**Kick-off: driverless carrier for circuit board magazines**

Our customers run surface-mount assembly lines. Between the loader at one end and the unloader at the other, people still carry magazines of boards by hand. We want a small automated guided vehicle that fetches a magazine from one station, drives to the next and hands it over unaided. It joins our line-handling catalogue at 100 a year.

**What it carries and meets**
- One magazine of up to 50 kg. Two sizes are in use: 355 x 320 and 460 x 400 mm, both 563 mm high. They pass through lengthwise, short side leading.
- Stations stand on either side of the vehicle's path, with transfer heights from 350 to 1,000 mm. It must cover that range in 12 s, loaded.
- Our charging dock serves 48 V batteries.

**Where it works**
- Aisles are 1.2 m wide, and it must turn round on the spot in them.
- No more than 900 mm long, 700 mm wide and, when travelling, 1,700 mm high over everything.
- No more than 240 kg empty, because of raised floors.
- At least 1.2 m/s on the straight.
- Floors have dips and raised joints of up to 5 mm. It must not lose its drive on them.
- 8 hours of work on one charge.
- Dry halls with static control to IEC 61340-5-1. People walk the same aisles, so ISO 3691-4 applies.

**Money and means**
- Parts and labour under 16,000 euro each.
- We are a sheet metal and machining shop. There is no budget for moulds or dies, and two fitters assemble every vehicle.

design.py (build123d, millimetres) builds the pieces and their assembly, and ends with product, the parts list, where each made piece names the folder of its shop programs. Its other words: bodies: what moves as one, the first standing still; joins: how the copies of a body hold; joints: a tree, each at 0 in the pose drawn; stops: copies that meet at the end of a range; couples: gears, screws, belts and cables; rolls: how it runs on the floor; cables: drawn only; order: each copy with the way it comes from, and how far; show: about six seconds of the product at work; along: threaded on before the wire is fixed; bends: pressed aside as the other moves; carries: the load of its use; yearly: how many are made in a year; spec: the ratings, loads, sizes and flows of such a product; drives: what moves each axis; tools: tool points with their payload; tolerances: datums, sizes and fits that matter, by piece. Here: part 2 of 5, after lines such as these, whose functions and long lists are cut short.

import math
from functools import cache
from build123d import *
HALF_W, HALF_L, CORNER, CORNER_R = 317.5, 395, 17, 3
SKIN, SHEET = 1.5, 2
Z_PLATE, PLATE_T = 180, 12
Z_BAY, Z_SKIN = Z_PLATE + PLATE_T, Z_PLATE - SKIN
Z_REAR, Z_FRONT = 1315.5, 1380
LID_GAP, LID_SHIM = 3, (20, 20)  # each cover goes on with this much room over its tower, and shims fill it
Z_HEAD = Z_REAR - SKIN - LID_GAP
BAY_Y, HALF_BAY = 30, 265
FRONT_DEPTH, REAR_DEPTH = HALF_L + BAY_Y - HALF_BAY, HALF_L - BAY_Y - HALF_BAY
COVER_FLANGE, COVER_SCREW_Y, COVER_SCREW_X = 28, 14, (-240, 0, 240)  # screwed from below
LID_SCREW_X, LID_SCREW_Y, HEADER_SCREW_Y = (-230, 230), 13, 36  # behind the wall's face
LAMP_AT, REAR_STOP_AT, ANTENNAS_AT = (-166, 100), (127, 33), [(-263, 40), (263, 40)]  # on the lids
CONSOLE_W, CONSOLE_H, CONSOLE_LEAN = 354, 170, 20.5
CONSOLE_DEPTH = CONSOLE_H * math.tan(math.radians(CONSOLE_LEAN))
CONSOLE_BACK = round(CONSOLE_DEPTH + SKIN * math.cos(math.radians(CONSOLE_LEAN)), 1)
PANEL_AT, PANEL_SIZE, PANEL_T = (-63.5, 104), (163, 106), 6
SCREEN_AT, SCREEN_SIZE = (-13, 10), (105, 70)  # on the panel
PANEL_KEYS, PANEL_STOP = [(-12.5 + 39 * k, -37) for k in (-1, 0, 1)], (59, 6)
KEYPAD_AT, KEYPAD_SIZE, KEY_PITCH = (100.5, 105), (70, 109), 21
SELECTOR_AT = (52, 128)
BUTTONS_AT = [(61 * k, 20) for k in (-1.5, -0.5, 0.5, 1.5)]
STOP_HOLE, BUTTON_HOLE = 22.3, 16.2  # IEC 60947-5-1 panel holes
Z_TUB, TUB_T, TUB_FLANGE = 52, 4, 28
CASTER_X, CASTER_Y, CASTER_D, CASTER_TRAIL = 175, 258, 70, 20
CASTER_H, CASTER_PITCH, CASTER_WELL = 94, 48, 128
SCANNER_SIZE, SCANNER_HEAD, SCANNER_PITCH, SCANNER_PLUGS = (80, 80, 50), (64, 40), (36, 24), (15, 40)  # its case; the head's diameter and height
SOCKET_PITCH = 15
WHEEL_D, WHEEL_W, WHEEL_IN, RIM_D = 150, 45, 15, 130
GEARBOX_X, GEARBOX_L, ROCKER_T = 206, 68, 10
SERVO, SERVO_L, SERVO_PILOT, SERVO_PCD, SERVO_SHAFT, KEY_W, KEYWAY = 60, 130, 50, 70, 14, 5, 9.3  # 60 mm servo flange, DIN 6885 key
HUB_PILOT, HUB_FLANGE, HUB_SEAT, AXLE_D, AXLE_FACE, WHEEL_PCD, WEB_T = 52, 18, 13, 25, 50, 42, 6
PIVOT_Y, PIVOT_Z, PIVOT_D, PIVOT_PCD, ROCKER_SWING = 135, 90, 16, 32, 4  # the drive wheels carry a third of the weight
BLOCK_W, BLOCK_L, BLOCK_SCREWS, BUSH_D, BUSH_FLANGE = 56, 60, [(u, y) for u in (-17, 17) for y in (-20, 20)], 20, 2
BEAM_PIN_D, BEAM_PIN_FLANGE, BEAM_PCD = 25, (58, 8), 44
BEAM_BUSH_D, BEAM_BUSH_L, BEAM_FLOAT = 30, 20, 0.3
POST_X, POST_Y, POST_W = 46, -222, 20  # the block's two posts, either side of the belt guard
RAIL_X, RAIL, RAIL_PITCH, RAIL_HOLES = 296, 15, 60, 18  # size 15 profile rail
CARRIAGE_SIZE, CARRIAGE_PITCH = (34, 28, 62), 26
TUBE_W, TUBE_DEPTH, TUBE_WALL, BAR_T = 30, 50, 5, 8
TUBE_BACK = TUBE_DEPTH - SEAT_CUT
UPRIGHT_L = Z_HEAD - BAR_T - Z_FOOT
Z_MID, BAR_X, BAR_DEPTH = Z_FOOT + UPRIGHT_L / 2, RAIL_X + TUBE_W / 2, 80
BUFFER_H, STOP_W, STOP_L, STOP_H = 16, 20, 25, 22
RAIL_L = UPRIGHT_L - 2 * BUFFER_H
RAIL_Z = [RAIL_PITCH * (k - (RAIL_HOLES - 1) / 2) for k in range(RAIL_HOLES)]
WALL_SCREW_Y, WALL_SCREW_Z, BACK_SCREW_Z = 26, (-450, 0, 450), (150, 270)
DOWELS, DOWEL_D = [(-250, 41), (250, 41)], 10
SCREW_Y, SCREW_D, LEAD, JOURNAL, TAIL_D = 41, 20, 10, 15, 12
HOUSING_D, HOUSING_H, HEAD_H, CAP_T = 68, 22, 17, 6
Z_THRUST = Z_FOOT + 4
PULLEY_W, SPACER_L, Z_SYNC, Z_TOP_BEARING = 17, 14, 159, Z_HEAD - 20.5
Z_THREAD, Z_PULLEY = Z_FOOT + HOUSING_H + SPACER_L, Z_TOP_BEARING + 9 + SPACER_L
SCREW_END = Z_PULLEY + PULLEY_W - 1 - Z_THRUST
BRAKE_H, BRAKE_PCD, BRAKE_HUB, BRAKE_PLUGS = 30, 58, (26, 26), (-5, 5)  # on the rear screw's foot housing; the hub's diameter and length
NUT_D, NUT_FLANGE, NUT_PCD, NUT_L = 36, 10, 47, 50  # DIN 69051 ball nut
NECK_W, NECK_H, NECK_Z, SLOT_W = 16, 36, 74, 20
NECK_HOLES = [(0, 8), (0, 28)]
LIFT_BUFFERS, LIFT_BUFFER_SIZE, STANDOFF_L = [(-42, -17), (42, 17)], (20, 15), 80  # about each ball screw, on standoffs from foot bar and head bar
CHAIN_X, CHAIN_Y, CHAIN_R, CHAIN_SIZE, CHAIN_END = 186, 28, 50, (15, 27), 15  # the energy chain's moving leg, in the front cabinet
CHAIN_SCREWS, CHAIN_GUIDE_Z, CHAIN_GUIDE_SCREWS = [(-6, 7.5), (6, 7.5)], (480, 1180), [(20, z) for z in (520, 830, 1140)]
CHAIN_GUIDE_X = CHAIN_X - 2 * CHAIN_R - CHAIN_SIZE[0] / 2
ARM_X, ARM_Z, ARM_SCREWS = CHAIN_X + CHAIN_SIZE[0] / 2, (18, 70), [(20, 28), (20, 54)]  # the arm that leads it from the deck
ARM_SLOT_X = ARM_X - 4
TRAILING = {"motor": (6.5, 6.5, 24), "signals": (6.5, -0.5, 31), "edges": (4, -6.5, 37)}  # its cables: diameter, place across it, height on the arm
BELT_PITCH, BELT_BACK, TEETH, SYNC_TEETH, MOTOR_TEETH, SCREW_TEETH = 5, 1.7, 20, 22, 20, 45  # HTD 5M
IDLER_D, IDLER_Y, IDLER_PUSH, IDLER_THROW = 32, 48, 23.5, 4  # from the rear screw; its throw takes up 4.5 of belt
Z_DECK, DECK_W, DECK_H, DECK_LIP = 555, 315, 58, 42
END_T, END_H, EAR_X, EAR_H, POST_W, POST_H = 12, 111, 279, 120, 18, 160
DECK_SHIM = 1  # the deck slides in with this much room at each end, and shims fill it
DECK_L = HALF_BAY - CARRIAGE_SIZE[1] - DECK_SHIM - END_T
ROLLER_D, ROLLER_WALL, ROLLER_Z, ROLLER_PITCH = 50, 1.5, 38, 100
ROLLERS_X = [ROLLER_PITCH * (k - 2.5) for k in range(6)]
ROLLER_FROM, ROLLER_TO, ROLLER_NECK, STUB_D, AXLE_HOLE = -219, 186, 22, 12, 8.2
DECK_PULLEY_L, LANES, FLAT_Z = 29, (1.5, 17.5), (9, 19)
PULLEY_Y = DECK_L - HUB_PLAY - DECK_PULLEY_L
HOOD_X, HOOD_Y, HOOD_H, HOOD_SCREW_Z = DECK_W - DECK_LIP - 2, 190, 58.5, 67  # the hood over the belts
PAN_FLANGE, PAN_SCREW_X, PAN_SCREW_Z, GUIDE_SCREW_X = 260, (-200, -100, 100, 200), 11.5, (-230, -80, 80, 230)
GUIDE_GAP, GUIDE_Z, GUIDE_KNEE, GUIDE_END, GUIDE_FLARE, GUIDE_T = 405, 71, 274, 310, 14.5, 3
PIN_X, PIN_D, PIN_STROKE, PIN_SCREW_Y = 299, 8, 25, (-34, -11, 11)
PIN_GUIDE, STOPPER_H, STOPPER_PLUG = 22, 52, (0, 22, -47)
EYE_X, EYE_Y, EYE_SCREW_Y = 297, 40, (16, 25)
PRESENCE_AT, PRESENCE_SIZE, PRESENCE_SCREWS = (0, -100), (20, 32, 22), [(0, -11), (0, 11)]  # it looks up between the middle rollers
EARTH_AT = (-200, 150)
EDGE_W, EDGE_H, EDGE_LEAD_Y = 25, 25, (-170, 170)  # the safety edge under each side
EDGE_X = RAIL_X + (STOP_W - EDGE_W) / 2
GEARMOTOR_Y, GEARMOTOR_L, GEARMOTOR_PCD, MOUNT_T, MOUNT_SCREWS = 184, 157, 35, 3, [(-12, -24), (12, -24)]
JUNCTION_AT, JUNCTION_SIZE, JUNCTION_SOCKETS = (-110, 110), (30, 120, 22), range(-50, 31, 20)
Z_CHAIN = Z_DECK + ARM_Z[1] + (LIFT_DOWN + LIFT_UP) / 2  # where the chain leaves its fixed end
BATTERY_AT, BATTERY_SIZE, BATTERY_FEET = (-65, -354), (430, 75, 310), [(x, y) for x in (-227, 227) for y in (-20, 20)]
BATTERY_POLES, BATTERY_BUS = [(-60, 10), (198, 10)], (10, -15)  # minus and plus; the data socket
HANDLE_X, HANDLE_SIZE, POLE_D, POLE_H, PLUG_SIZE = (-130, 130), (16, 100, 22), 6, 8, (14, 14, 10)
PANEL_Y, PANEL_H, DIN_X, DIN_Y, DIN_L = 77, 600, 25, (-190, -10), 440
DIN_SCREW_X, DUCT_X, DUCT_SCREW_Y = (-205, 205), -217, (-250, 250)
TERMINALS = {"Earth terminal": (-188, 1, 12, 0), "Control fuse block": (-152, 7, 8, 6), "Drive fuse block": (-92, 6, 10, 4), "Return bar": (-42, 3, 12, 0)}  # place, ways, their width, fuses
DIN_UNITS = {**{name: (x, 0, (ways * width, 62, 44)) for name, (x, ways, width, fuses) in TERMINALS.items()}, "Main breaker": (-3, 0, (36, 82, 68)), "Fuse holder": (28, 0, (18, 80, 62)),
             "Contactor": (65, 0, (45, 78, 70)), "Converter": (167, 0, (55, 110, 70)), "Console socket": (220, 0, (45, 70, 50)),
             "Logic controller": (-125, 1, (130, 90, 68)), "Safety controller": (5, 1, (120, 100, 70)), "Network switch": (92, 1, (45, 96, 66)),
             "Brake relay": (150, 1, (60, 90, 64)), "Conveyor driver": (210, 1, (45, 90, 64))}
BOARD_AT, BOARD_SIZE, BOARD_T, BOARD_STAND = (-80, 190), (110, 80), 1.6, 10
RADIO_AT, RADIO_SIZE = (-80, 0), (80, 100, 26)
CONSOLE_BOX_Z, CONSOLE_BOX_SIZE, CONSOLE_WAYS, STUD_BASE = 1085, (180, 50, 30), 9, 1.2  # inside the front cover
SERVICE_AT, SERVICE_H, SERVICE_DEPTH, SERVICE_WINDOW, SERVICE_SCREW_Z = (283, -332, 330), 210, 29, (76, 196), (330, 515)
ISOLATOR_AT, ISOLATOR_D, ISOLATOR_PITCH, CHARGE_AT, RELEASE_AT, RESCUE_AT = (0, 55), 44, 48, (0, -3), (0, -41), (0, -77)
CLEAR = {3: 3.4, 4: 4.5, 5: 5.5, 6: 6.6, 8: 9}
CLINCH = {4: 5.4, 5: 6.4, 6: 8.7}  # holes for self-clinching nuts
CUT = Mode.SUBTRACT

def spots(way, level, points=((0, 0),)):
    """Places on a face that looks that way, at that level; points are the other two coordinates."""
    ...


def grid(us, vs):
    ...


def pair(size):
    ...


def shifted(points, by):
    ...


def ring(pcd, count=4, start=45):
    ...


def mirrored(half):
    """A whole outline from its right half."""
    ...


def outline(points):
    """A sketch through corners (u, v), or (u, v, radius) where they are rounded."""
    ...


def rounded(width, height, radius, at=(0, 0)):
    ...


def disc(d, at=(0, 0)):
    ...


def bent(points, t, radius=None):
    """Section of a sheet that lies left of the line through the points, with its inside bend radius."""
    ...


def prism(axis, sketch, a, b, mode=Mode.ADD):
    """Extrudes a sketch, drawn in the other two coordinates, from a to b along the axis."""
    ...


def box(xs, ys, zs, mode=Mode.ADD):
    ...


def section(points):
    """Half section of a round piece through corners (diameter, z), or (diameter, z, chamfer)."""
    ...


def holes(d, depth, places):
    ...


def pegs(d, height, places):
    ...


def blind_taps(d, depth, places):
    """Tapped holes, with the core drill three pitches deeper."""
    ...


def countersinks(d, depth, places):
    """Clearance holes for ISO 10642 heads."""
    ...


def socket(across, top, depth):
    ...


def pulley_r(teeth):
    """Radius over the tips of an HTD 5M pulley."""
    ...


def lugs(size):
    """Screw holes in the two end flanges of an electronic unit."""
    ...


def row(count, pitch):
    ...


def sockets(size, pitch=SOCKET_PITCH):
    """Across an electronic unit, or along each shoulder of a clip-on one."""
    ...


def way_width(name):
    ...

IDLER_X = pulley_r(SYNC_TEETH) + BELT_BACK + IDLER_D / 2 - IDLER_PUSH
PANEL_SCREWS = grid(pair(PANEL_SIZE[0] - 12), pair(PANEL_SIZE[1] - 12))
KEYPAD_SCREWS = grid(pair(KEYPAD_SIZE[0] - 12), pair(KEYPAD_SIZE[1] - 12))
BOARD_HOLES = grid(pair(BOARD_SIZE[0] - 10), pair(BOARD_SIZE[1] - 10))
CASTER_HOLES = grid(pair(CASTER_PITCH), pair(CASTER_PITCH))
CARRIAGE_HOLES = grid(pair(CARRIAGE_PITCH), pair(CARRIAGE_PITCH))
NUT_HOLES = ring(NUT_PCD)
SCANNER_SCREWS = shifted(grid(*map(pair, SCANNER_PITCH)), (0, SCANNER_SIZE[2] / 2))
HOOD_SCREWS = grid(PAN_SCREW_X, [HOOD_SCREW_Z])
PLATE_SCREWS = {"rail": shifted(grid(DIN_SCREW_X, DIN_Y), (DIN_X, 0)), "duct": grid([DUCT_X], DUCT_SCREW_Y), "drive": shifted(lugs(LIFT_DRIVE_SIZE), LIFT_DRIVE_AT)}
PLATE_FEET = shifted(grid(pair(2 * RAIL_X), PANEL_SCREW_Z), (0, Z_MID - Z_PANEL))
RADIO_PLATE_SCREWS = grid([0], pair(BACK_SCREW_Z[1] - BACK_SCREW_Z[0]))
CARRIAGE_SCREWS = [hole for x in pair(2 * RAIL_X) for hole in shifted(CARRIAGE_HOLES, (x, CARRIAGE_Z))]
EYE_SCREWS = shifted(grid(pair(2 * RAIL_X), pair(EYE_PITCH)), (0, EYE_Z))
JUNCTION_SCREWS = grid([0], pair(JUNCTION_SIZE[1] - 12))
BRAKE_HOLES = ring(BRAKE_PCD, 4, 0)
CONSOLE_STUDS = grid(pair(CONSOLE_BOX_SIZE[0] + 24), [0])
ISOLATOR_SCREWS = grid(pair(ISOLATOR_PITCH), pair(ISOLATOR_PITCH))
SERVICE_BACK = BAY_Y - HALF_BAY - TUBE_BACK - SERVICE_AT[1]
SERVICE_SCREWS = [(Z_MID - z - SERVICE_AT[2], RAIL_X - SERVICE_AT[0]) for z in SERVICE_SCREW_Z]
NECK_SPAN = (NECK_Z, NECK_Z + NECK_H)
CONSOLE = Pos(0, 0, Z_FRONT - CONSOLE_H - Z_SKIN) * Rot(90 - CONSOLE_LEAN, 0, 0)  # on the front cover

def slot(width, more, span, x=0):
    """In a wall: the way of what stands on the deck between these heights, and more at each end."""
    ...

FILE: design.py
def wall():
    """What both walls share. About the middle of its face, between the uprights."""
    x, half = RAIL_X - TUBE_W / 2, UPRIGHT_L / 2 - 0.5
    box(pair(2 * x - 10), (0, SKIN), (-half, half))
    prism("z", bent([(-x, 40), (-x, 0), (x, 0), (x, 40)], SKIN), 8 - half, half - 8)
    prism("y", slot(SLOT_W, 7, NECK_SPAN), 0, SKIN, CUT)
    for way, level in (("+x", x), ("-x", -x)):
        holes(CLEAR[4] + 1, SKIN, spots(way, level, grid([WALL_SCREW_Y], WALL_SCREW_Z)))


@cache
def make_front_wall():
    """A second slot lets the chain's arm through."""
    with BuildPart() as p:
        wall()
        prism("y", slot(SLOT_W, 7, ARM_Z, ARM_SLOT_X), 0, SKIN, CUT)
        holes(CLEAR[4] + 0.5, SKIN, spots("-y", 0, shifted(CHAIN_GUIDE_SCREWS, (CHAIN_GUIDE_X, -Z_MID))))
    return p.part


@cache
def make_rear_wall():
    with BuildPart() as p:
        wall()
    return p.part


@cache
def make_chain_guide():
    """On the back of the front wall. It carries the energy chain's fixed end, and the standing leg leans on it."""
    with BuildPart() as p:
        prism("z", bent([(-SHEET, CHAIN_Y + 18), (-SHEET, SKIN), (32, SKIN)], SHEET), *CHAIN_GUIDE_Z)
        holes(CLINCH[4], SHEET, spots("-y", SKIN, CHAIN_GUIDE_SCREWS))
        holes(3, SHEET, spots("+x", 0, shifted(CHAIN_SCREWS, (CHAIN_Y, Z_CHAIN - CHAIN_END))))
    return p.part


@cache
def make_chain_arm():
    """Stands on the front end plate, and takes the deck's cables through the wall to the chain's moving end."""
    foot = -CARRIAGE_SIZE[1] - DECK_SHIM
    with BuildPart() as p:
        prism("z", bent([(0, CHAIN_Y + 14), (0, foot), (29, foot)], MOUNT_T), *ARM_Z)
        holes(4, MOUNT_T, spots("-y", foot, ARM_SCREWS))
        holes(3, MOUNT_T, spots("-x", 0, shifted(CHAIN_SCREWS, (CHAIN_Y, ARM_Z[1] - CHAIN_END))))
    return p.part


@cache
def make_header():
    """Carries the front wall on from the tower's head to the lid."""
    top, foot = Z_FRONT - SKIN - LID_GAP - Z_HEAD, LID_SCREW_X[1] - 12
    with BuildPart() as p:
        prism("x", bent([(LID_SCREW_Y + 11, top), (0, top), (0, 0)], SHEET), *pair(2 * BAR_X))
        for s in (-1, 1):
            box((s * (foot - SHEET), s * BAR_X), (0, SHEET), (0, 3 * SHEET), CUT)
            prism("x", bent([(0, 4 * SHEET), (0, 0), (HEADER_SCREW_Y + 10, 0)], SHEET), s * foot, s * BAR_X)
        holes(CLEAR[4] + 0.5, SHEET, spots("+z", SHEET, grid(LID_SCREW_X, [HEADER_SCREW_Y])))
        holes(CLINCH[4], SHEET, spots("+z", top, grid(LID_SCREW_X, [LID_SCREW_Y])))
    return p.part


@cache
def make_electrical_plate():
    """Its face looks along +z; its feet lie on the backs of the front uprights."""
    foot, leg = TUBE_BACK - PANEL_Y + SHEET, RAIL_X - TUBE_W / 2 - 2
    top = lambda points: spots("+z", 0, points)
    with BuildPart() as p:
        prism("y", bent(mirrored([(BAR_X, foot), (leg, foot), (leg, 0)]), SHEET), *pair(PANEL_H))
        holes(CLEAR[4] + 1.5, SHEET, spots("+z", foot, PLATE_FEET))
        holes(CLINCH[4], SHEET, top(sum(PLATE_SCREWS.values(), [])))
        holes(4.2, SHEET, top(shifted(BOARD_HOLES, BOARD_AT)))
    return p.part


@cache
def make_service_panel():
    """Its face looks along +z; its rear flange lies on the back of a front upright, so it stays when the cover comes off."""
    y0, y1 = pair(SERVICE_H)
    top = lambda points: spots("+z", SHEET, points)
    with BuildPart() as p:
        prism("y", bent([(-57, 0), (SERVICE_BACK, 0), (SERVICE_BACK, SERVICE_DEPTH)], SHEET), y0 + 5, y1 - 5)
        prism("x", bent([(y0, SERVICE_DEPTH), (y0, 0), (y1, 0), (y1, SERVICE_DEPTH)], SHEET), -40, SERVICE_BACK - 5)
        holes(CLEAR[4] + 0.5, SHEET, spots("+x", SERVICE_BACK, SERVICE_SCREWS))
        holes(ISOLATOR_D + 1, SHEET, top([ISOLATOR_AT]))
        holes(CLINCH[4], SHEET, top(shifted(ISOLATOR_SCREWS, ISOLATOR_AT)))
        holes(STOP_HOLE, SHEET, top([CHARGE_AT]))
        holes(BUTTON_HOLE, SHEET, top([RELEASE_AT, RESCUE_AT]))
    return p.part


@cache
def make_radio_plate():
    with BuildPart() as p:
        prism("z", rounded(156, 150, 5, (TUBE_W / 2 - 78, 0)), 0, SHEET)
        holes(CLEAR[4], SHEET, spots("+z", SHEET, RADIO_PLATE_SCREWS))
        holes(CLINCH[4], SHEET, spots("+z", SHEET, shifted(lugs(RADIO_SIZE), RADIO_AT)))
    return p.part


@cache
def make_io_board():
    with BuildPart() as p:
        prism("z", rounded(*BOARD_SIZE, 3), 0, BOARD_T)
        holes(3.2, BOARD_T, spots("+z", BOARD_T, BOARD_HOLES))
    return p.part


# ---------------------------------------------------------------- Made pieces: covers
def plan(depth, inset=0):
    """A cabinet's outline from its right edge at the bay to its left one; the face is at y = 0."""
    cut = CORNER + inset * (math.sqrt(2) - 1)
    return mirrored([(HALF_W - inset, depth), (HALF_W - inset, cut), (HALF_W - cut, inset)])


def cover(depth, height):
    """What both covers share: the wrap with its cut corners, a hem at each edge of the bay, and the flange under the base plate."""
    hem, flange = 1.5 * SKIN, COVER_SCREW_X[-1] + 20
    prism("z", bent(plan(depth - hem)[::-1], SKIN, CORNER_R), 0, height)
    for s in (-1, 1):
        x, y = s * (HALF_W - hem), depth - hem
        curl = (disc(2 * hem, (x, y)) - disc(SKIN, (x, y))) & outline([(x - hem, y), (x + hem, y), (x + hem, depth + 1), (x - hem, depth + 1)])
        prism("z", curl, 25, height - 12)
        box((x - s * hem, x - s * SKIN / 2), (y - 9, y), (25, height - 12))
    box(pair(2 * flange + 2 * SKIN), (0, SKIN), (0, 3 * SKIN), CUT)
    prism("x", bent([(0, 4 * SKIN), (0, 0), (COVER_FLANGE, 0)], SKIN), -flange, flange)
    holes(CLEAR[4] + 1, SKIN, spots("-z", 0, grid(COVER_SCREW_X, [COVER_SCREW_Y])))


@cache
def make_front_cover():
    """The console is a flap of the face, bent back."""
    height = Z_FRONT - Z_SKIN
    root, on_console = height - CONSOLE_H, lambda points: [CONSOLE * place for place in spots("+z", 0, points)]
    with BuildPart() as p:
        cover(FRONT_DEPTH, height)
        prism("x", rounded(*SERVICE_WINDOW, 8, (SERVICE_AT[1] + HALF_L, SERVICE_AT[2] - Z_SKIN)), HALF_W - SKIN, HALF_W, CUT)
        box(pair(CONSOLE_W + 2 * SKIN), (0, SKIN), (root - 2 * SKIN, height), CUT)
        prism("x", bent([(CONSOLE_DEPTH, height), (0, root), (0, root - 4 * SKIN)], SKIN), *pair(CONSOLE_W))
        for size, at in ((SCREEN_SIZE, shifted([SCREEN_AT], PANEL_AT)[0]), ((32, 42), KEYPAD_AT)):
            extrude(CONSOLE * rounded(*size, 3, at), SKIN, both=True, mode=CUT)
        holes(STOP_HOLE, SKIN, on_console(shifted([PANEL_STOP], PANEL_AT)))
        holes(BUTTON_HOLE, SKIN, on_console([*BUTTONS_AT, SELECTOR_AT]))
        holes(CLEAR[3], SKIN, on_console(shifted(PANEL_SCREWS, PANEL_AT) + shifted(KEYPAD_SCREWS, KEYPAD_AT)))
    return p.part


@cache
def make_rear_cover():
    with BuildPart() as p:
        cover(REAR_DEPTH, Z_REAR - Z_SKIN)
    return p.part


@cache
def make_console_cheek():
    with BuildPart() as p:
        prism("z", outline([(0, -2 * SKIN), (SKIN, -2 * SKIN), (SKIN, 0), (CONSOLE_BACK, CONSOLE_H), (0, CONSOLE_H)]), 0, SKIN)
    return p.part


def lid(depth):
    corners = plan(depth - 1.5 * SKIN, SKIN)
    prism("z", outline([corners[0], *((*c, CORNER_R) for c in corners[1:-1]), corners[-1]]), 0, SKIN)


@cache
def make_front_lid():
    with BuildPart() as p:
        lid(FRONT_DEPTH)
        box(pair(CONSOLE_W + 2 * SKIN), (0, CONSOLE_BACK), (0, SKIN), CUT)
        holes(12.5, SKIN, spots("+z", SKIN, [LAMP_AT]))
        holes(CLEAR[4] + 1, SKIN, spots("+z", SKIN, grid(LID_SCREW_X, [FRONT_DEPTH - LID_SCREW_Y])))
    return p.part


@cache
def make_rear_lid():
    with BuildPart() as p:
        lid(REAR_DEPTH)
        holes(STOP_HOLE, SKIN, spots("+z", SKIN, [REAR_STOP_AT]))
        holes(8.3, SKIN, spots("+z", SKIN, ANTENNAS_AT))
        holes(CLEAR[4] + 1, SKIN, spots("+z", SKIN, grid(LID_SCREW_X, [REAR_DEPTH - LID_SCREW_Y])))
    return p.part


def shim(size, t, width, seats):
    """Its slots are open toward -y, so it slides in round screws that are started; seats are where the slots end."""
    prism("z", rounded(*size, 1.5), 0, t)
    for x, y in seats:
        prism("z", rounded(width, 2 * size[1], width / 2 - 0.1, (x, y + width / 2 - size[1])), 0, t, CUT)


@cache
def make_lid_shim():
    """Also cut from 1, 2, 4 and 5 mm sheet, and picked to fill the gap under the lid."""
    with BuildPart() as p:
        shim(LID_SHIM, LID_GAP, 6, [(0, 0)])
    return p.part


# ---------------------------------------------------------------- Made pieces: deck
@cache
def make_block_shim():
    """Also cut from 0.3 to 2 mm sheet, and picked to fill the gap between end plate and block."""
    with BuildPart() as p:
        shim((40, CARRIAGE_SIZE[0] + 4), DECK_SHIM, CLEAR[4] + 0.5, grid(pair(CARRIAGE_PITCH), [CARRIAGE_PITCH / 2]))
    return p.part


@cache
def make_neck_shim():
    """Cut and picked like the blocks' shims; it sets the nut on the screw's line."""
    with BuildPart() as p:
        shim((NECK_W + 2, NECK_H), DECK_SHIM, CLEAR[8], [(0, NECK_HOLES[1][1] - NECK_H / 2)])
    return p.part


@cache
def make_end_plate():
    """Lies flat with its inner face up: y is the deck's height."""
    post0, post1 = RAIL_X - POST_W / 2, RAIL_X + POST_W / 2
    top = lambda points: spots("+z", END_T, points)
    with BuildPart() as p:
        prism("z", outline(mirrored([(DECK_W, 0, 2), (DECK_W, EAR_H, 2), (post1, EAR_H, 2), (post1, POST_H, 2), (post0, POST_H, 2), (post0, EAR_H, 2),
                                     (EAR_X - 3, EAR_H, 2), (EAR_X - 3, END_H, 2)])), 0, END_T)
        prism("z", rounded(12, 24, 5, (CHAIN_X, TRAILING["signals"][2])), 0, END_T, CUT)  # for the chain's cables
        holes(AXLE_HOLE, END_T, top(grid(ROLLERS_X, [ROLLER_Z])))
        holes(CLEAR[4], END_T, top(CARRIAGE_SCREWS + shifted(ARM_SCREWS, (ARM_X, 0))))
        holes(CLEAR[8], END_T, top(shifted(NECK_HOLES, (0, NECK_Z))))
        holes(CLEAR[5], END_T, top(grid(PAN_SCREW_X, [PAN_SCREW_Z])))
        holes(CLEAR[3], END_T, top(EYE_SCREWS))
        holes(4, END_T, top(HOOD_SCREWS))
        blind_taps(4, 9, spots("+y", END_H, grid(GUIDE_SCREW_X, [END_T / 2])))
    return p.part


@cache
def make_deck_pan():
    """The deck's floor and both its sides, whose top flanges lie 5 below the rollers and 4 from the end ones, with their screws sunk."""
    sides = [(DECK_W - DECK_LIP, DECK_H), (DECK_W, DECK_H), (DECK_W, 0)]
    top = lambda points: spots("+z", DECK_H, points)
    with BuildPart() as p:
        prism("y", bent([(-x, z) for x, z in sides] + sides[::-1], SHEET), *pair(2 * DECK_L - 0.4))
        for s in (-1, 1):
            box(pair(2 * PAN_FLANGE + 2 * SHEET), (s * (DECK_L - 3 * SHEET), s * DECK_L), (0, SHEET), CUT)
        prism("x", bent([(-DECK_L, 19), (-DECK_L, 0), (DECK_L, 0), (DECK_L, 19)], SHEET), -PAN_FLANGE, PAN_FLANGE)
        for s in (-1, 1):
            holes(CLINCH[5], SHEET, spots("+y" if s > 0 else "-y", s * DECK_L, grid(PAN_SCREW_X, [PAN_SCREW_Z])))
            prism("z", rounded(40, PIN_D + 2, 4.9, (s * (PIN_X - 15), 0)), DECK_H - SHEET, DECK_H, CUT)
        for at in grid(pair(2 * RAIL_X), pair(2 * DECK_L)):
            prism("z", rounded(8, 14, 3, at), DECK_H - SHEET, DECK_H, CUT)
        holes(CLINCH[4], SHEET, spots("+z", SHEET, shifted(JUNCTION_SCREWS, JUNCTION_AT)))
        holes(16, SHEET, top(grid(pair(2 * EYE_X), [EYE_Y])))
        countersinks(3, SHEET, top(grid(pair(2 * PIN_X), PIN_SCREW_Y) + shifted(grid(pair(2 * EYE_X), EYE_SCREW_Y), (0, EYE_Y))))
        holes(3.5, SHEET, spots("+z", SHEET, shifted(PRESENCE_SCREWS, PRESENCE_AT)))
        holes(CLEAR[4], SHEET, spots("+z", SHEET, [EARTH_AT]))
        holes(7, SHEET, spots("+z", SHEET, grid(pair(2 * EDGE_X), EDGE_LEAD_Y)))
        holes(CLEAR[4] + 0.5, SHEET, spots("+z", SHEET, shifted(MOUNT_SCREWS, (0, GEARMOTOR_Y))))
    return p.part


@cache
def make_gearmotor_mount():
    axis = ROLLER_Z - SHEET
    with BuildPart() as p:
        prism("x", bent([(-36, 0), (MOUNT_T, 0), (MOUNT_T, axis + 20)], MOUNT_T), *pair(44))
        holes(22.3, MOUNT_T, spots("+y", MOUNT_T, [(0, axis)]))
        holes(CLEAR[4], MOUNT_T, spots("+y", MOUNT_T, shifted(ring(GEARMOTOR_PCD), (0, axis))))
        holes(CLINCH[4], MOUNT_T, spots("+z", MOUNT_T, MOUNT_SCREWS))
    return p.part


@cache
def make_belt_hood():
    """Shuts the belts and pulleys in, 4.5 below the rollers' tops. Its comb drops over the rollers' necks and the gear motor's shaft."""
    gap = ROLLER_NECK + 2
    with BuildPart() as p:
        prism("x", bent([(DECK_L - SKIN, HOOD_SCREW_Z + 7), (DECK_L - SKIN, HOOD_H), (HOOD_Y, HOOD_H), (HOOD_Y, SHEET + 1)], SKIN), -HOOD_X, HOOD_X)
        for x in [0, *ROLLERS_X]:
            prism("y", rounded(gap, 2 * ROLLER_Z + gap, gap / 2 - 0.1, (x, 0)), HOOD_Y, HOOD_Y + SKIN, CUT)
        holes(CLEAR[4] + 0.5, SKIN, spots("+y", DECK_L, HOOD_SCREWS))
    return p.part


@cache
def make_guide():
    """Flared at both ends; its top flange is screwed on the end plate."""
    height, flange, reach = END_H - GUIDE_Z + GUIDE_T, GUIDE_KNEE - 9, DECK_L + END_T - GUIDE_GAP / 2
    with BuildPart() as p:
        prism("z", bent(mirrored([(GUIDE_END, GUIDE_FLARE), (GUIDE_KNEE, 0)])[::-1], GUIDE_T), 0, height)
        box(pair(2 * flange + 2 * GUIDE_T), (0, GUIDE_T), (height - 3 * GUIDE_T, height), CUT)
        prism("x", bent([(reach + 2, height), (0, height), (0, height - 4 * GUIDE_T)], GUIDE_T), -flange, flange)
        with BuildSketch(Plane.XY.offset(height)):
            with Locations(*grid(GUIDE_SCREW_X, [reach - END_T / 2])):
                SlotCenterToCenter(3, CLEAR[4], rotation=90)
        extrude(amount=-GUIDE_T, mode=CUT)
    return p.part


# ---------------------------------------------------------------- Standard parts
@cache
def cap(d, length):
    head, key = {3: (5.5, 2.5), 4: (7, 3), 5: (8.5, 4), 6: (10, 5), 8: (13, 6)}[d]
    with BuildPart() as p:
        revolve(section([(0, -length), (d, -length, 0.1 * d), (d, 0), (head, 0), (head, d, 0.08 * d), (0, d)]))
        socket(key, d, 0.55 * d)
    return p.part


@cache
def button(d, length):
    head, key = {3: (5.7, 2), 4: (7.6, 2.5), 5: (9.5, 3), 6: (10.5, 4), 8: (14, 5)}[d]
    with BuildPart() as p:
        revolve(section([(0, -length), (d, -length, 0.1 * d), (d, 0), (head, 0), (head, 0.08 * d), (0.8 * head, 0.35 * d), (0.5 * head, 0.55 * d), (0, 0.55 * d)]))
        socket(key, 0.55 * d, 0.35 * d)
    return p.part


@cache
def flat(d, length):
    with BuildPart() as p:
        revolve(section([(0, -length), (d, -length, 0.1 * d), (d, -0.62 * d), (2.24 * d, 0), (0, 0)]))
        socket(round(0.63 * d), 0, 0.44 * d)
    return p.part


@cache
def hex_screw(d, length):
    across, height = {8: (13, 5.3)}[d]
    with BuildPart() as p:
        revolve(section([(0, -length), (d, -length, 0.1 * d), (d, 0), (0, 0)]))
        prism("z", outline(ring(across / math.cos(math.pi / 6), 6, 0)), 0, height)
    return p.part


@cache
def grub(d, length):
    with BuildPart() as p:
        revolve(section([(0, -length), (d, -length, 0.12 * d), (d, 0), (0, 0)]))
        socket(d / 2, 0, 0.39 * length)
    return p.part


@cache
def nut(d, across, height):
    with BuildPart() as p:
        prism("z", outline(ring(across / math.cos(math.pi / 6), 6, 0)) - disc(d), 0, height)
    return p.part


@cache
def tube(bore, d, length):
    with BuildPart() as p:
        prism("z", disc(d) - disc(bore), 0, length)
    return p.part


@cache
def turned(*points):
    with BuildPart() as p:
        revolve(section(points))
    return p.part


def dowel(d, length):
    return turned((0, 0), (d, 0, 0.1 * d), (d, length, 0.1 * d), (0, length))


@cache
def make_diamond_pin():
    """Its shank is p6, and pressed. Its head is relieved along x, so it only keeps the tower from turning about the round dowel."""
    with BuildPart() as p:
        revolve(section([(0, 0), (DOWEL_D + 0.02, 0, 1), (DOWEL_D + 0.02, PLATE_T), (DOWEL_D - 0.02, PLATE_T), (DOWEL_D - 0.02, PLATE_T + BAR_T, 1), (0, PLATE_T + BAR_T)]))
        prism("z", disc(2 * DOWEL_D) - outline([(4, 0), (0, 7), (-4, 0), (0, -7)]), PLATE_T, PLATE_T + BAR_T, CUT)
    return p.part


@cache
def make_standoff():
    with BuildPart() as p:
        prism("z", outline(ring(13 / math.cos(math.pi / 6), 6, 0)), 0, STANDOFF_L)
        revolve(section([(0, -BAR_T), (6, -BAR_T, 0.6), (6, 0), (0, 0)]))
        holes(6, 12, spots("+z", STANDOFF_L))
    return p.part

def make_lift_buffer():
    d, height = LIFT_BUFFER_SIZE
    return turned((0, -10), (6, -10, 0.6), (6, 0), (d, 0), (d, height, 1), (0, height))


def clinch(d):
    body, height = {4: (7.9, 2), 5: (8.7, 2), 6: (11, 4)}[d]
    return turned((d, -0.9), (CLINCH[d], -0.9), (CLINCH[d], 0), (body, 0), (body, height), (d, height))


def inner_ring(bore, d, width):
    return tube(bore, bore + 0.32 * (d - bore), width)


def outer_ring(bore, d, width):
    inside = bore + 0.32 * (d - bore) + 0.6
    return turned((inside, 0), (d, 0, 0.3), (d, width, 0.3), (inside, width))


@cache
def circlip(bore, d, t, gap):
    with BuildPart() as p:
        prism("z", disc(d) - disc(bore), 0, t)
        box((0, d), pair(gap), (0, t), CUT)
    return p.part


# ---------------------------------------------------------------- Bought units: drives
def servo_flange(z0, z1):
    prism("z", rounded(SERVO, SERVO, 4), z0, z1)


@cache
def make_servo():
    """Face at z = 0; behind the stator lie the brake and the encoder. All three have their plugs on top."""
    with BuildPart() as p:
        prism("z", outline(mirrored([(18, -30), (18, -18, 5), (30, -18), (30, 18), (18, 18, 5), (18, 30)])), -SERVO_L + 20, 0)
        prism("z", disc(52), -SERVO_L, -SERVO_L + 20)
        servo_flange(-8, 0)
        pegs(SERVO_PILOT - 0.03, 3, spots("+z", 0))
        box(pair(22), (20, 42), (-84, -62))
        box(pair(14), (20, 38), (-106, -92))
        box(pair(16), (20, 38), (-126, -112))
        revolve(section([(0, 3), (SERVO_SHAFT + 0.1, 3), (SERVO_SHAFT + 0.1, -14), (31, -14), (31, -68), (SERVO_SHAFT + 0.1, -68), (SERVO_SHAFT + 0.1, -106), (0, -106)]), mode=CUT)
        holes(CLEAR[5], 8, spots("+z", 0, ring(SERVO_PCD)))
    return p.part


@cache
def make_servo_rotor():
    with BuildPart() as p:
        revolve(section([(0, 30), (SERVO_SHAFT, 30, 0.5), (SERVO_SHAFT, -14.1), (30, -14.1), (30, -67.9), (SERVO_SHAFT, -67.9), (SERVO_SHAFT, -105), (0, -105)]))
        box((0, 9), pair(KEY_W), (8, 27))
    return p.part


@cache
def make_gearbox():
    with BuildPart() as p:
        prism("z", disc(58), -GEARBOX_L, 0)
        servo_flange(-10, 0)
        servo_flange(-GEARBOX_L, 14 - GEARBOX_L)
        pegs(SERVO_PILOT - 0.03, 3, spots("+z", 0))
        revolve(section([(0, 3), (SERVO_SHAFT + 0.1, 3), (SERVO_SHAFT + 0.1, -9), (44, -9), (44, -44), (24.1, -44), (24.1, 4 - GEARBOX_L), (SERVO_PILOT, 4 - GEARBOX_L),
                         (SERVO_PILOT, -GEARBOX_L), (0, -GEARBOX_L)]), mode=CUT)
        holes(5, 10, spots("+z", 0, ring(SERVO_PCD)))
        holes(5, 14, spots("-z", -GEARBOX_L, ring(SERVO_PCD)))
    return p.part


@cache
def make_gearbox_output():
    with BuildPart() as p:
        revolve(section([(0, 35), (SERVO_SHAFT - 0.01, 35, 0.5), (SERVO_SHAFT - 0.01, 5), (SERVO_SHAFT, 5), (SERVO_SHAFT, -9.1), (42, -9.1), (42, -28), (0, -28)]))
        box((0, 9), pair(KEY_W), (11, 33))
    return p.part


@cache
def make_gearbox_input():
    with BuildPart() as p:
        revolve(section([(0, -28.1), (12, -28.1), (12, -35), (30, -35), (30, -43.9), (24, -43.9), (24, -63), (SERVO_SHAFT, -63), (SERVO_SHAFT, -38), (0, -38)]))
        box((0, KEYWAY), pair(KEY_W), (-63, -40), CUT)
    return p.part


def tread_seat():
    """The rim's outside, with two grooves that key the tread; the polyurethane is cast on and bonded."""
    grooves = [(d, WHEEL_W * share + z) for share in (1 / 3, 2 / 3) for d, z in ((RIM_D, -3), (RIM_D - 5, -3), (RIM_D - 5, 3), (RIM_D, 3))]
    return [(RIM_D, 0), *grooves, (RIM_D, WHEEL_W)]


@cache
def make_wheel_rim():
    web, inside = AXLE_FACE - WHEEL_IN, RIM_D - 16
    with BuildPart() as p:
        revolve(section([(inside, 0, 1), *tread_seat(), (inside, WHEEL_W, 1), (inside, web + WEB_T, 2), (AXLE_D, web + WEB_T), (AXLE_D, web, 0.5), (inside, web, 2)]))
        holes(CLEAR[6], WEB_T, spots("+z", web + WEB_T, ring(WHEEL_PCD)))
    return p.part


def make_tyre():
    return turned((WHEEL_D, 0, 2), (WHEEL_D, WHEEL_W, 2), *tread_seat()[::-1])


def make_pivot_bush():
    return turned((PIVOT_D, BUSH_FLANGE, 0.3), (26, BUSH_FLANGE), (26, 0), (BUSH_D, 0), (BUSH_D, -16, 0.5), (PIVOT_D, -16))


def make_beam_bush():
    end = BUSH_FLANGE - BEAM_BUSH_L
    return turned((BEAM_PIN_D, BUSH_FLANGE, 0.3), (36, BUSH_FLANGE), (36, 0), (BEAM_BUSH_D, 0), (BEAM_BUSH_D, end, 0.5), (BEAM_PIN_D, end))


@cache
def make_caster_plate():
    with BuildPart() as p:
        prism("z", rounded(64, 64, 6), -6, 0)
        revolve(section([(0, -6), (52, -6), (52, -11), (14, -11), (14, -17.2), (20, -17.2), (20, -19), (0, -19)]))
        holes(6, 6, spots("+z", 0, CASTER_HOLES))
    return p.part


@cache
def make_caster_fork():
    axle = CASTER_D / 2 - CASTER_H
    with BuildPart() as p:
        prism("z", disc(52) - disc(14.1), -17.1, -11.1)
        prism("x", outline([(-22, -17), (24, -17), (CASTER_TRAIL + 14, axle - 12, 8), (CASTER_TRAIL - 16, axle - 12, 8)]), -4, 4)
        holes(22, 4, spots("+z", -17.1))
        holes(14.1, 1, spots("+z", -16.5))
        holes(10.1, 8, spots("+x", 4, [(CASTER_TRAIL, axle)]))
    return p.part


def make_caster_wheels():
    half = [(10, 4.1), (24, 4.1), (30, 5.5), (CASTER_D, 5.5, 3), (CASTER_D, 24, 3), (CASTER_D - 18, 24), (CASTER_D - 20, 21), (16, 21), (16, 24), (0, 24)]
    return turned(*half, *((p[0], -p[1], *p[2:]) for p in reversed(half)))


def toothed(teeth, z0, z1):
    r = pulley_r(teeth)
    prism("z", disc(2 * r) - [disc(3.1, at) for at in ring(2 * r - 1.2, teeth, 180 / teeth)], z0, z1)


def flanged(teeth, z0, z1):
    """A belt's lane between two flanges."""
    toothed(teeth, z0 + 0.8, z1 - 0.8)
    for z in (z0, z1 - 0.8):
        pegs(2 * pulley_r(teeth) + 5, 0.8, spots("+z", z))


@cache
def make_screw_pulley():
    with BuildPart() as p:
        toothed(SCREW_TEETH, 0, PULLEY_W)
        holes(JOURNAL, PULLEY_W, spots("+z", PULLEY_W))
        box((0, 9.8), pair(KEY_W), (0, PULLEY_W), CUT)
    return p.part


@cache
def make_hub_pulley(teeth, bore, hub):
    """Its hub is on top, with an M4 set screw."""
    with BuildPart() as p:
        flanged(teeth, 0, PULLEY_W)
        pegs(bore + 12, hub, spots("+z", PULLEY_W))
        holes(bore, PULLEY_W + hub, spots("+z", PULLEY_W + hub))
        holes(4, 8, spots("+y", bore / 2 + 6, [(0, PULLEY_W + hub / 2)]))
        if bore == SERVO_SHAFT:
            box((0, KEYWAY), pair(KEY_W), (0, PULLEY_W + hub), CUT)
    return p.part


def twin_pulley():
    for z in LANES:
        flanged(TEETH, z - 1.5, z + 10.5)
    pegs(30, 4.4, spots("+z", 11.8))
    pegs(16, 1, spots("+z", DECK_PULLEY_L - 1))


@cache
def make_deck_pulley():
    with BuildPart() as p:
        twin_pulley()
        holes(STUB_D, DECK_PULLEY_L, spots("+z", DECK_PULLEY_L))
        holes(4, 16, spots("+x", 20, [(0, 14)]))
    return p.part


def make_roller_tube():
    """With a bearing's housing in each end."""
    bore, inside = STUB_D + 0.1, ROLLER_D - 2 * ROLLER_WALL
    return turned((bore, ROLLER_FROM), (ROLLER_D, ROLLER_FROM, 1), (ROLLER_D, ROLLER_TO), (bore, ROLLER_TO), (bore, ROLLER_TO - 12), (inside, ROLLER_TO - 12),
                  (inside, ROLLER_FROM + 12), (bore, ROLLER_FROM + 12))


@cache
def make_roller_head():
    collar = ROLLER_TO - PULLEY_Y
    with BuildPart() as p:
        twin_pulley()
        revolve(section([(0, collar), (ROLLER_D, collar), (ROLLER_D, collar + 2, 0.5), (ROLLER_NECK, collar + 2), (ROLLER_NECK, 0), (0, 0)]))
        holes(STUB_D + 0.1, DECK_PULLEY_L - collar, spots("+z", DECK_PULLEY_L))
    return p.part


def make_roller_axle():
    half = [(0, DECK_L - 16), (8, DECK_L - 16), (8, DECK_L), (STUB_D, DECK_L, 0.5)]
    return turned(*half, *((p[0], -p[1], *p[2:]) for p in reversed(half)))


@cache
def make_belt(width, *wheels):
    """Counter-clockwise round wheels (x, y, radius); a negative radius lies against its back. Teeth left undrawn"""
    def loop(more):
        rims = [(Vector(x, y), r + more) for x, y, r in wheels]
        turns = [math.atan2((b - a).Y, (b - a).X) - math.acos((ra - rb) / (b - a).length) for (a, ra), (b, rb) in zip(rims, rims[1:] + rims[:1])]
        on_rim = lambda k, turn: rims[k][0] + Vector(math.cos(turn), math.sin(turn)) * rims[k][1]
        edges = []
        for k, turn in enumerate(turns):
            wrap = (turn - turns[k - 1]) % math.copysign(math.tau, rims[k][1])
            edges += [Edge.make_three_point_arc(*(on_rim(k, turn - share * wrap) for share in (1, 0.5, 0))), Edge.make_line(on_rim(k, turn), on_rim((k + 1) % len(rims), turn))]
        return Face(Wire(edges))
    with BuildPart() as p:
        prism("z", loop(BELT_BACK) - loop(0), 0, width)
    return p.part


def make_open_belt(span, teeth, far_teeth, width):
    return make_belt(width, (0, 0, pulley_r(teeth)), (span, 0, pulley_r(far_teeth)))


def make_sync_belt():
    r = pulley_r(SYNC_TEETH)
    return make_belt(15, (0, 0, r), (2 * (HALF_BAY + SCREW_Y), 0, r), (IDLER_Y, IDLER_X, -IDLER_D / 2 - BELT_BACK))


@cache
def make_idler_stud():
    """A spanner on its hexagon turns it about the screw, which lies off its axis."""
    with BuildPart() as p:
        revolve(section([(0, 0), (26, 0), (26, -3.9), (22, -3.9), (22, -20.1), (0, -20.1)]))
        prism("z", outline(ring(24 / math.cos(math.pi / 6), 6, 0)), -25, -20.1)
        holes(8, 16, spots("+z", 0, [(0, -IDLER_THROW)]))
    return p.part


@cache
def make_ball_screw(driven):
    """z = 0 at its thrust bearings; below them the locknut's thread, and the tail with its flat. The driven one goes on up into its pulley; the other has a keyed seat for its brake."""
    thread, top, tail = Z_THREAD - Z_THRUST + (0 if driven else BRAKE_HUB[1]), Z_TOP_BEARING - Z_THRUST, Z_SYNC - Z_THRUST
    end = SCREW_END if driven else top + 9.5
    with BuildPart() as p:
        revolve(section([(0, tail), (TAIL_D, tail, 0.5), (TAIL_D, -12), (JOURNAL, -12, 0.5), (JOURNAL, thread), (SCREW_D, thread), (SCREW_D, top), (JOURNAL, top), (JOURNAL, end, 0.5), (0, end)]))
        box(pair(TAIL_D), (TAIL_D / 2 - 1, TAIL_D), (tail + PULLEY_W, tail + PULLEY_W + 10), CUT)
        if driven:
            box((4.5, 10), pair(KEY_W), (end - 15.5, end - 1.5), CUT)
            holes(6, 16, spots("+z", end))
        else:
            box((4.5, 10), pair(KEY_W), (thread - 20, thread - 6), CUT)
    return p.part


@cache
def make_screw_brake():
    """z = 0 on the bearing cap. Its springs close it without power; the encoder lies in its top, and each has a socket at the side."""
    hub = SPACER_L - CAP_T
    with BuildPart() as p:
        revolve(section([(21, 0), (HOUSING_D, 0, 0.5), (HOUSING_D, 15), (48, 15), (48, BRAKE_H, 1), (BRAKE_HUB[0] + 0.1, BRAKE_H), (BRAKE_HUB[0] + 0.1, hub - 0.1), (21, hub - 0.1)]))
        pegs(8, 10, spots("+x", HOUSING_D / 2 - 6, grid(BRAKE_PLUGS, [8])))
        holes(CLEAR[4], 15, spots("+z", 15, BRAKE_HOLES))
    return p.part


@cache
def make_brake_hub():
    d, length = BRAKE_HUB
    with BuildPart() as p:
        revolve(section([(JOURNAL, 0, 0.3), (d, 0), (d, length), (JOURNAL, length, 0.3)]))
        box((0, 9.8), pair(KEY_W), (0, length), CUT)
    return p.part


@cache
def make_key():
    with BuildPart() as p:
        box((0, KEY_W), pair(KEY_W), (0, 14))
    return p.part


@cache
def make_locknut():
    with BuildPart() as p:
        revolve(section([(JOURNAL, 0), (20, 0), (20, -1.5), (25, -1.5), (25, -10, 0.5), (JOURNAL, -10)]))
        with Locations(*spots("+z", -6, ring(25, 4, 0))):
            Box(3.5, 3.5, 9, mode=CUT)
    return p.part


@cache
def make_ball_nut():
    """z = 0 where its flange bears on the bracket."""
    with BuildPart() as p:
        prism("z", disc(58) & rounded(70, 44, 1), -NUT_FLANGE, 0)
        pegs(NUT_D - 0.04, NUT_L - NUT_FLANGE, spots("+z", 0))
        holes(SCREW_D + 0.1, NUT_L, spots("-z", -NUT_FLANGE))
        holes(CLEAR[6], NUT_FLANGE, spots("+z", 0, NUT_HOLES + ring(NUT_PCD, 2, 0)))
    return p.part


def rail_section(more=0):
    x = RAIL / 2 + more
    return outline(mirrored([(x, 0), (x, -4), (x - 2, -6), (x - 2, -9), (x, -11), (x, -RAIL + 1 - more), (x - 1, -RAIL - more)]))


@cache
def make_rail():
    with BuildPart() as p:
        prism("z", rail_section(), *pair(RAIL_L))
        holes(CLEAR[4], RAIL, spots("-y", -RAIL, grid([0], RAIL_Z)))
        holes(7.5, 5.3, spots("-y", -RAIL, grid([0], RAIL_Z)))
    return p.part


@cache
def make_carriage():
    width, height, length = CARRIAGE_SIZE
    with BuildPart() as p:
        box(pair(width), (-height, -4.3), pair(40))
        box(pair(width - 1), (1 - height, -4.3), pair(length))
        prism("z", rail_section(0.04), *pair(length), CUT)
        pegs(6, 5, spots("-z", -length / 2, [(0, 6 - height)]))  # the grease nipple
        holes(4, 6, spots("-y", -height, CARRIAGE_HOLES))
    return p.part


@cache
def make_top_buffer():
    """About its screw, on the upright's face. It keeps the block on its rail until the deck is fitted; the lift ends 71 below it."""
    with BuildPart() as p:
        prism("y", rounded(22, BUFFER_H, 2), -20, 0)
        holes(CLEAR[4], 20, spots("-y", -20))
        holes(8, 5, spots("-y", -20))
    return p.part


@cache
def make_slot_brush(span):
    """Closes a wall's slot with two rows of bristles 20 long, which part round what passes between these heights of the deck."""
    parted = [Z_DECK - Z_MID + z for z in (span[0] - 0.5, span[1] + 0.5)]
    with BuildPart() as p:
        prism("y", slot(SLOT_W + 36, 15, span), SKIN, 2 * SKIN)
        prism("y", slot(0.4, 7, span), SKIN, 2 * SKIN, CUT)
        box(pair(NECK_W + 3.1), (SKIN, 10), parted)
        box(pair(NECK_W + 0.1), (SKIN, 10), parted, CUT)
    return p.part


@cache
def make_chain_end():
    """The energy chain's end bracket, with its floor toward +x."""
    (x0, x1), (y0, y1) = (pair(v) for v in CHAIN_SIZE)
    with BuildPart() as p:
        box((x0, x1), (y0, y1), (0, CHAIN_END))
        box((x0, x1 - 1.5), (y0 + 3, y1 - 3), (0, CHAIN_END), CUT)
        holes(CLEAR[3], 1.5, spots("+x", x1, CHAIN_SCREWS))
    return p.part


@cache
def make_safety_edge():
    """Hangs from z = 0. It switches after 2 and gives 15 more."""
    with BuildPart() as p:
        prism("y", outline(mirrored([(EDGE_W / 2, 0), (EDGE_W / 2, -EDGE_H, 12)])), *pair(2 * (DECK_L + END_T)))
        pegs(6, SHEET, spots("+z", 0, grid([0], EDGE_LEAD_Y)))
    return p.part


@cache
def make_gearmotor():
    with BuildPart() as p:
        prism("z", disc(42), -52, 0)
        prism("z", rounded(42, 42, 6), -GEARMOTOR_L, -52)
        pegs(22, 2, spots("+z", 0))
        holes(STUB_D + 0.1, 22, spots("+z", 2))
        holes(4, 8, spots("+z", 0, ring(GEARMOTOR_PCD)))
    return p.part


@cache
def make_gearmotor_shaft():
    seat = PULLEY_Y - GEARMOTOR_Y
    with BuildPart() as p:
        revolve(section([(0, -19.9), (STUB_D, -19.9), (STUB_D, seat + DECK_PULLEY_L - 2, 0.5), (0, seat + DECK_PULLEY_L - 2)]))
        box((STUB_D / 2 - 1, STUB_D), pair(STUB_D), [seat + z for z in FLAT_Z], CUT)
    return p.part


@cache
def make_stopper():
    """The pin runs in a long bush in its head, which takes the magazine's push. Behind it lie the worm gear and pinion that move the pin, and their motor."""
    floor = -PIN_GUIDE - 3 - PIN_STROKE
    with BuildPart() as p:
        box(pair(24), pair(32), (-STOPPER_H, 0))
        box(pair(24), (-42, -16), (-44, 0))
        prism("y", disc(24, (0, -28)), -100, -42)
        pegs(8, 6, spots("+y", STOPPER_PLUG[1] - 6, [STOPPER_PLUG[::2]]))
        revolve(section([(0, 0), (PIN_D + 0.06, 0), (PIN_D + 0.06, -PIN_GUIDE), (12.1, -PIN_GUIDE), (12.1, floor), (0, floor)]), mode=CUT)
        holes(3, 7, spots("+z", 0, grid([0], PIN_SCREW_Y)))
    return p.part


def make_stop_pin():
    return turned((0, -PIN_GUIDE - 3), (12, -PIN_GUIDE - 3), (12, -PIN_GUIDE), (PIN_D, -PIN_GUIDE), (PIN_D, SHEET + PIN_STROKE, 1), (0, SHEET + PIN_STROKE))


# ---------------------------------------------------------------- Bought units: electrics
@cache
def make_battery():
    """A steel case of 10 litres with a foot at each end. Two carrying handles, both plug-in poles and the data socket stand on its top."""
    top, (width, length, height) = BATTERY_SIZE[2], HANDLE_SIZE
    with BuildPart() as p:
        prism("z", rounded(*BATTERY_SIZE[:2], 3), 0, top)
        prism("z", rounded(BATTERY_SIZE[0] + 44, 60, 5), 0, 3)
        holes(CLEAR[6], 3, spots("+z", 3, BATTERY_FEET))
        for x in HANDLE_X:
            prism("y", bent(shifted(mirrored([(length / 2, top), (length / 2, top + height)]), (x, 0)), 3, 6), *pair(width))
        pegs(POLE_D, POLE_H, spots("+z", top, BATTERY_POLES))
        pegs(12, 10, spots("+z", top, [BATTERY_BUS]))
    return p.part


@cache
def make_battery_plug():
    width, reach, height = PLUG_SIZE
    with BuildPart() as p:
        prism("z", outline(mirrored([(width / 2, -reach), (width / 2, width / 2, 5)])), 0, height)
        holes(POLE_D, POLE_H, spots("-z", 0))
    return p.part


@cache
def make_scanner():
    """Its back is at y = 0; the beam leaves the head 15 above the case, in the middle of the skirt's slot."""
    (width, depth, height), (d, head) = SCANNER_SIZE, SCANNER_HEAD
    with BuildPart() as p:
        prism("z", rounded(width, depth, 6, (0, depth / 2)), 0, height)
        revolve(Pos(0, depth / 2) * section([(0, height), (d - 10, height), (d, height + head - 10), (d, height + head, 2), (0, height + head)]), Axis((0, depth / 2, 0), (0, 0, 1)))
        holes(4, 9, spots("-y", 0, SCANNER_SCREWS))
        pegs(12, 7, spots("+x", width / 2, grid(SCANNER_PLUGS, [height / 2])))
    return p.part


@cache
def make_unit(size, lens=0):
    """An electronic unit with two end flanges, fins, and a row of sockets on top."""
    width, length, height = size
    with BuildPart() as p:
        prism("z", rounded(width, length, 2), 0, height)
        prism("z", rounded(width + 24, 20, 3), 0, 2)
        holes(CLEAR[4], 2, spots("+z", 2, lugs(size)))
        with Locations(*spots("+z", height, grid([width * k / 8 for k in range(-3, 4)], [length / 6]))):
            Box(width / 16, length / 2, 8, mode=CUT)
        with Locations(*spots("+z", height + 3, grid(sockets(size), [-length / 3]))):
            Box(SOCKET_PITCH - 3, 10, 6)
        if lens:
            pegs(lens, TUB_T, spots("-z", 0))
    return p.part


@cache
def make_radio():
    """Two antenna sockets on its upper end, the network's on its lower one."""
    width, length, height = RADIO_SIZE
    with BuildPart() as p:
        prism("z", rounded(width, length, 2), 0, height)
        prism("z", rounded(width + 24, 20, 3), 0, 2)
        holes(CLEAR[4], 2, spots("+z", 2, lugs(RADIO_SIZE)))
        pegs(8, 6, spots("+y", length / 2, grid(pair(width / 2), [height / 2])))
        pegs(12, 6, spots("-y", -length / 2, [(0, height / 2)]))
    return p.part


@cache
def make_console_box():
    """Gathers the leads of console and lamp along its upper edge into one cable at its lower edge."""
    width, length, height = CONSOLE_BOX_SIZE
    with BuildPart() as p:
        prism("z", rounded(width, length, 2), 0, height)
        prism("z", rounded(width + 44, 20, 3), 0, 2)
        holes(CLEAR[4] + 1, 2, spots("+z", 2, CONSOLE_STUDS))
        pegs(10, 4, spots("+y", length / 2, grid(row(CONSOLE_WAYS, width / CONSOLE_WAYS), [height - 8])))
        pegs(16, 4, spots("-y", -length / 2, [(0, height / 2)]))
    return p.part


@cache
def make_junction_box():
    """Five sockets along each side, the trailing cable's at one end."""
    width, length, height = JUNCTION_SIZE
    with BuildPart() as p:
        prism("z", rounded(width, length, 4), 0, height)
        for way, x in (("+x", width / 2), ("-x", -width / 2)):
            pegs(8, 4, spots(way, x, grid(JUNCTION_SOCKETS, [5])))
        pegs(10, 4, spots("-y", -length / 2, [(0, 6)]))
        holes(CLEAR[4], height, spots("+z", height, JUNCTION_SCREWS))
        holes(8, height - 4, spots("+z", height, JUNCTION_SCREWS))
    return p.part


@cache
def make_lug():
    """A ring terminal for M4, with its barrel turned up."""
    with BuildPart() as p:
        prism("z", rounded(14, 8, 3.5, (3, 0)) - disc(4.3), 0, 0.8)
        pegs(4, 9, spots("+z", 0.8, [(7, 0)]))
    return p.part


@cache
def make_din_rail():
    """EN 60715, 35 x 7.5."""
    with BuildPart() as p:
        prism("x", outline(mirrored([(13.5, 0), (13.5, 6.5), (17.5, 6.5), (17.5, 7.5), (12.5, 7.5), (12.5, 1)])), *pair(DIN_L))
        holes(5.2, 1, spots("+z", 1, grid(DIN_SCREW_X, [0])))
    return p.part


@cache
def make_din_unit(name):
    """Clips on the rail, with a row of terminals on each shoulder. In a fuse block the ways without a fuse are the feed; each of the others gives out its fused plus and 0 V."""
    size, pitch = DIN_UNITS[name][2], way_width(name)
    width, length, height = size
    with BuildPart() as p:
        prism("x", outline(mirrored([(16.9, 4), (length / 2, 4), (length / 2, 0.7 * height), (length / 4, 0.7 * height), (length / 4, height)])[1:-1]
                           + [(-16.9, 4), (-16.9, 6.5), (-17.5, 6.5), (-17.5, 7.5), (17.5, 7.5), (17.5, 6.5), (16.9, 6.5), (16.9, 4)]), *pair(width))
        holes(5, 5, spots("+z", 0.7 * height, grid(sockets(size, pitch), pair(0.75 * length))))
        if "fuse block" in name:
            with Locations(*spots("+z", height + 5, grid(sockets(size, pitch)[-TERMINALS[name][3]:], [0]))):
                Box(5, 19, 10)
    return p.part


@cache
def make_duct():
    with BuildPart() as p:
        prism("y", outline(mirrored([(20, 0), (20, 40), (18.5, 40), (18.5, 1.5)])), *pair(PANEL_H - 40))
        with Locations(*spots("+z", 25, grid([0], range(-260, 261, 40)))):
            Box(40, 14, 30, mode=CUT)
        holes(5, 1.5, spots("+z", 1.5, grid([0], DUCT_SCREW_Y)))
    return p.part
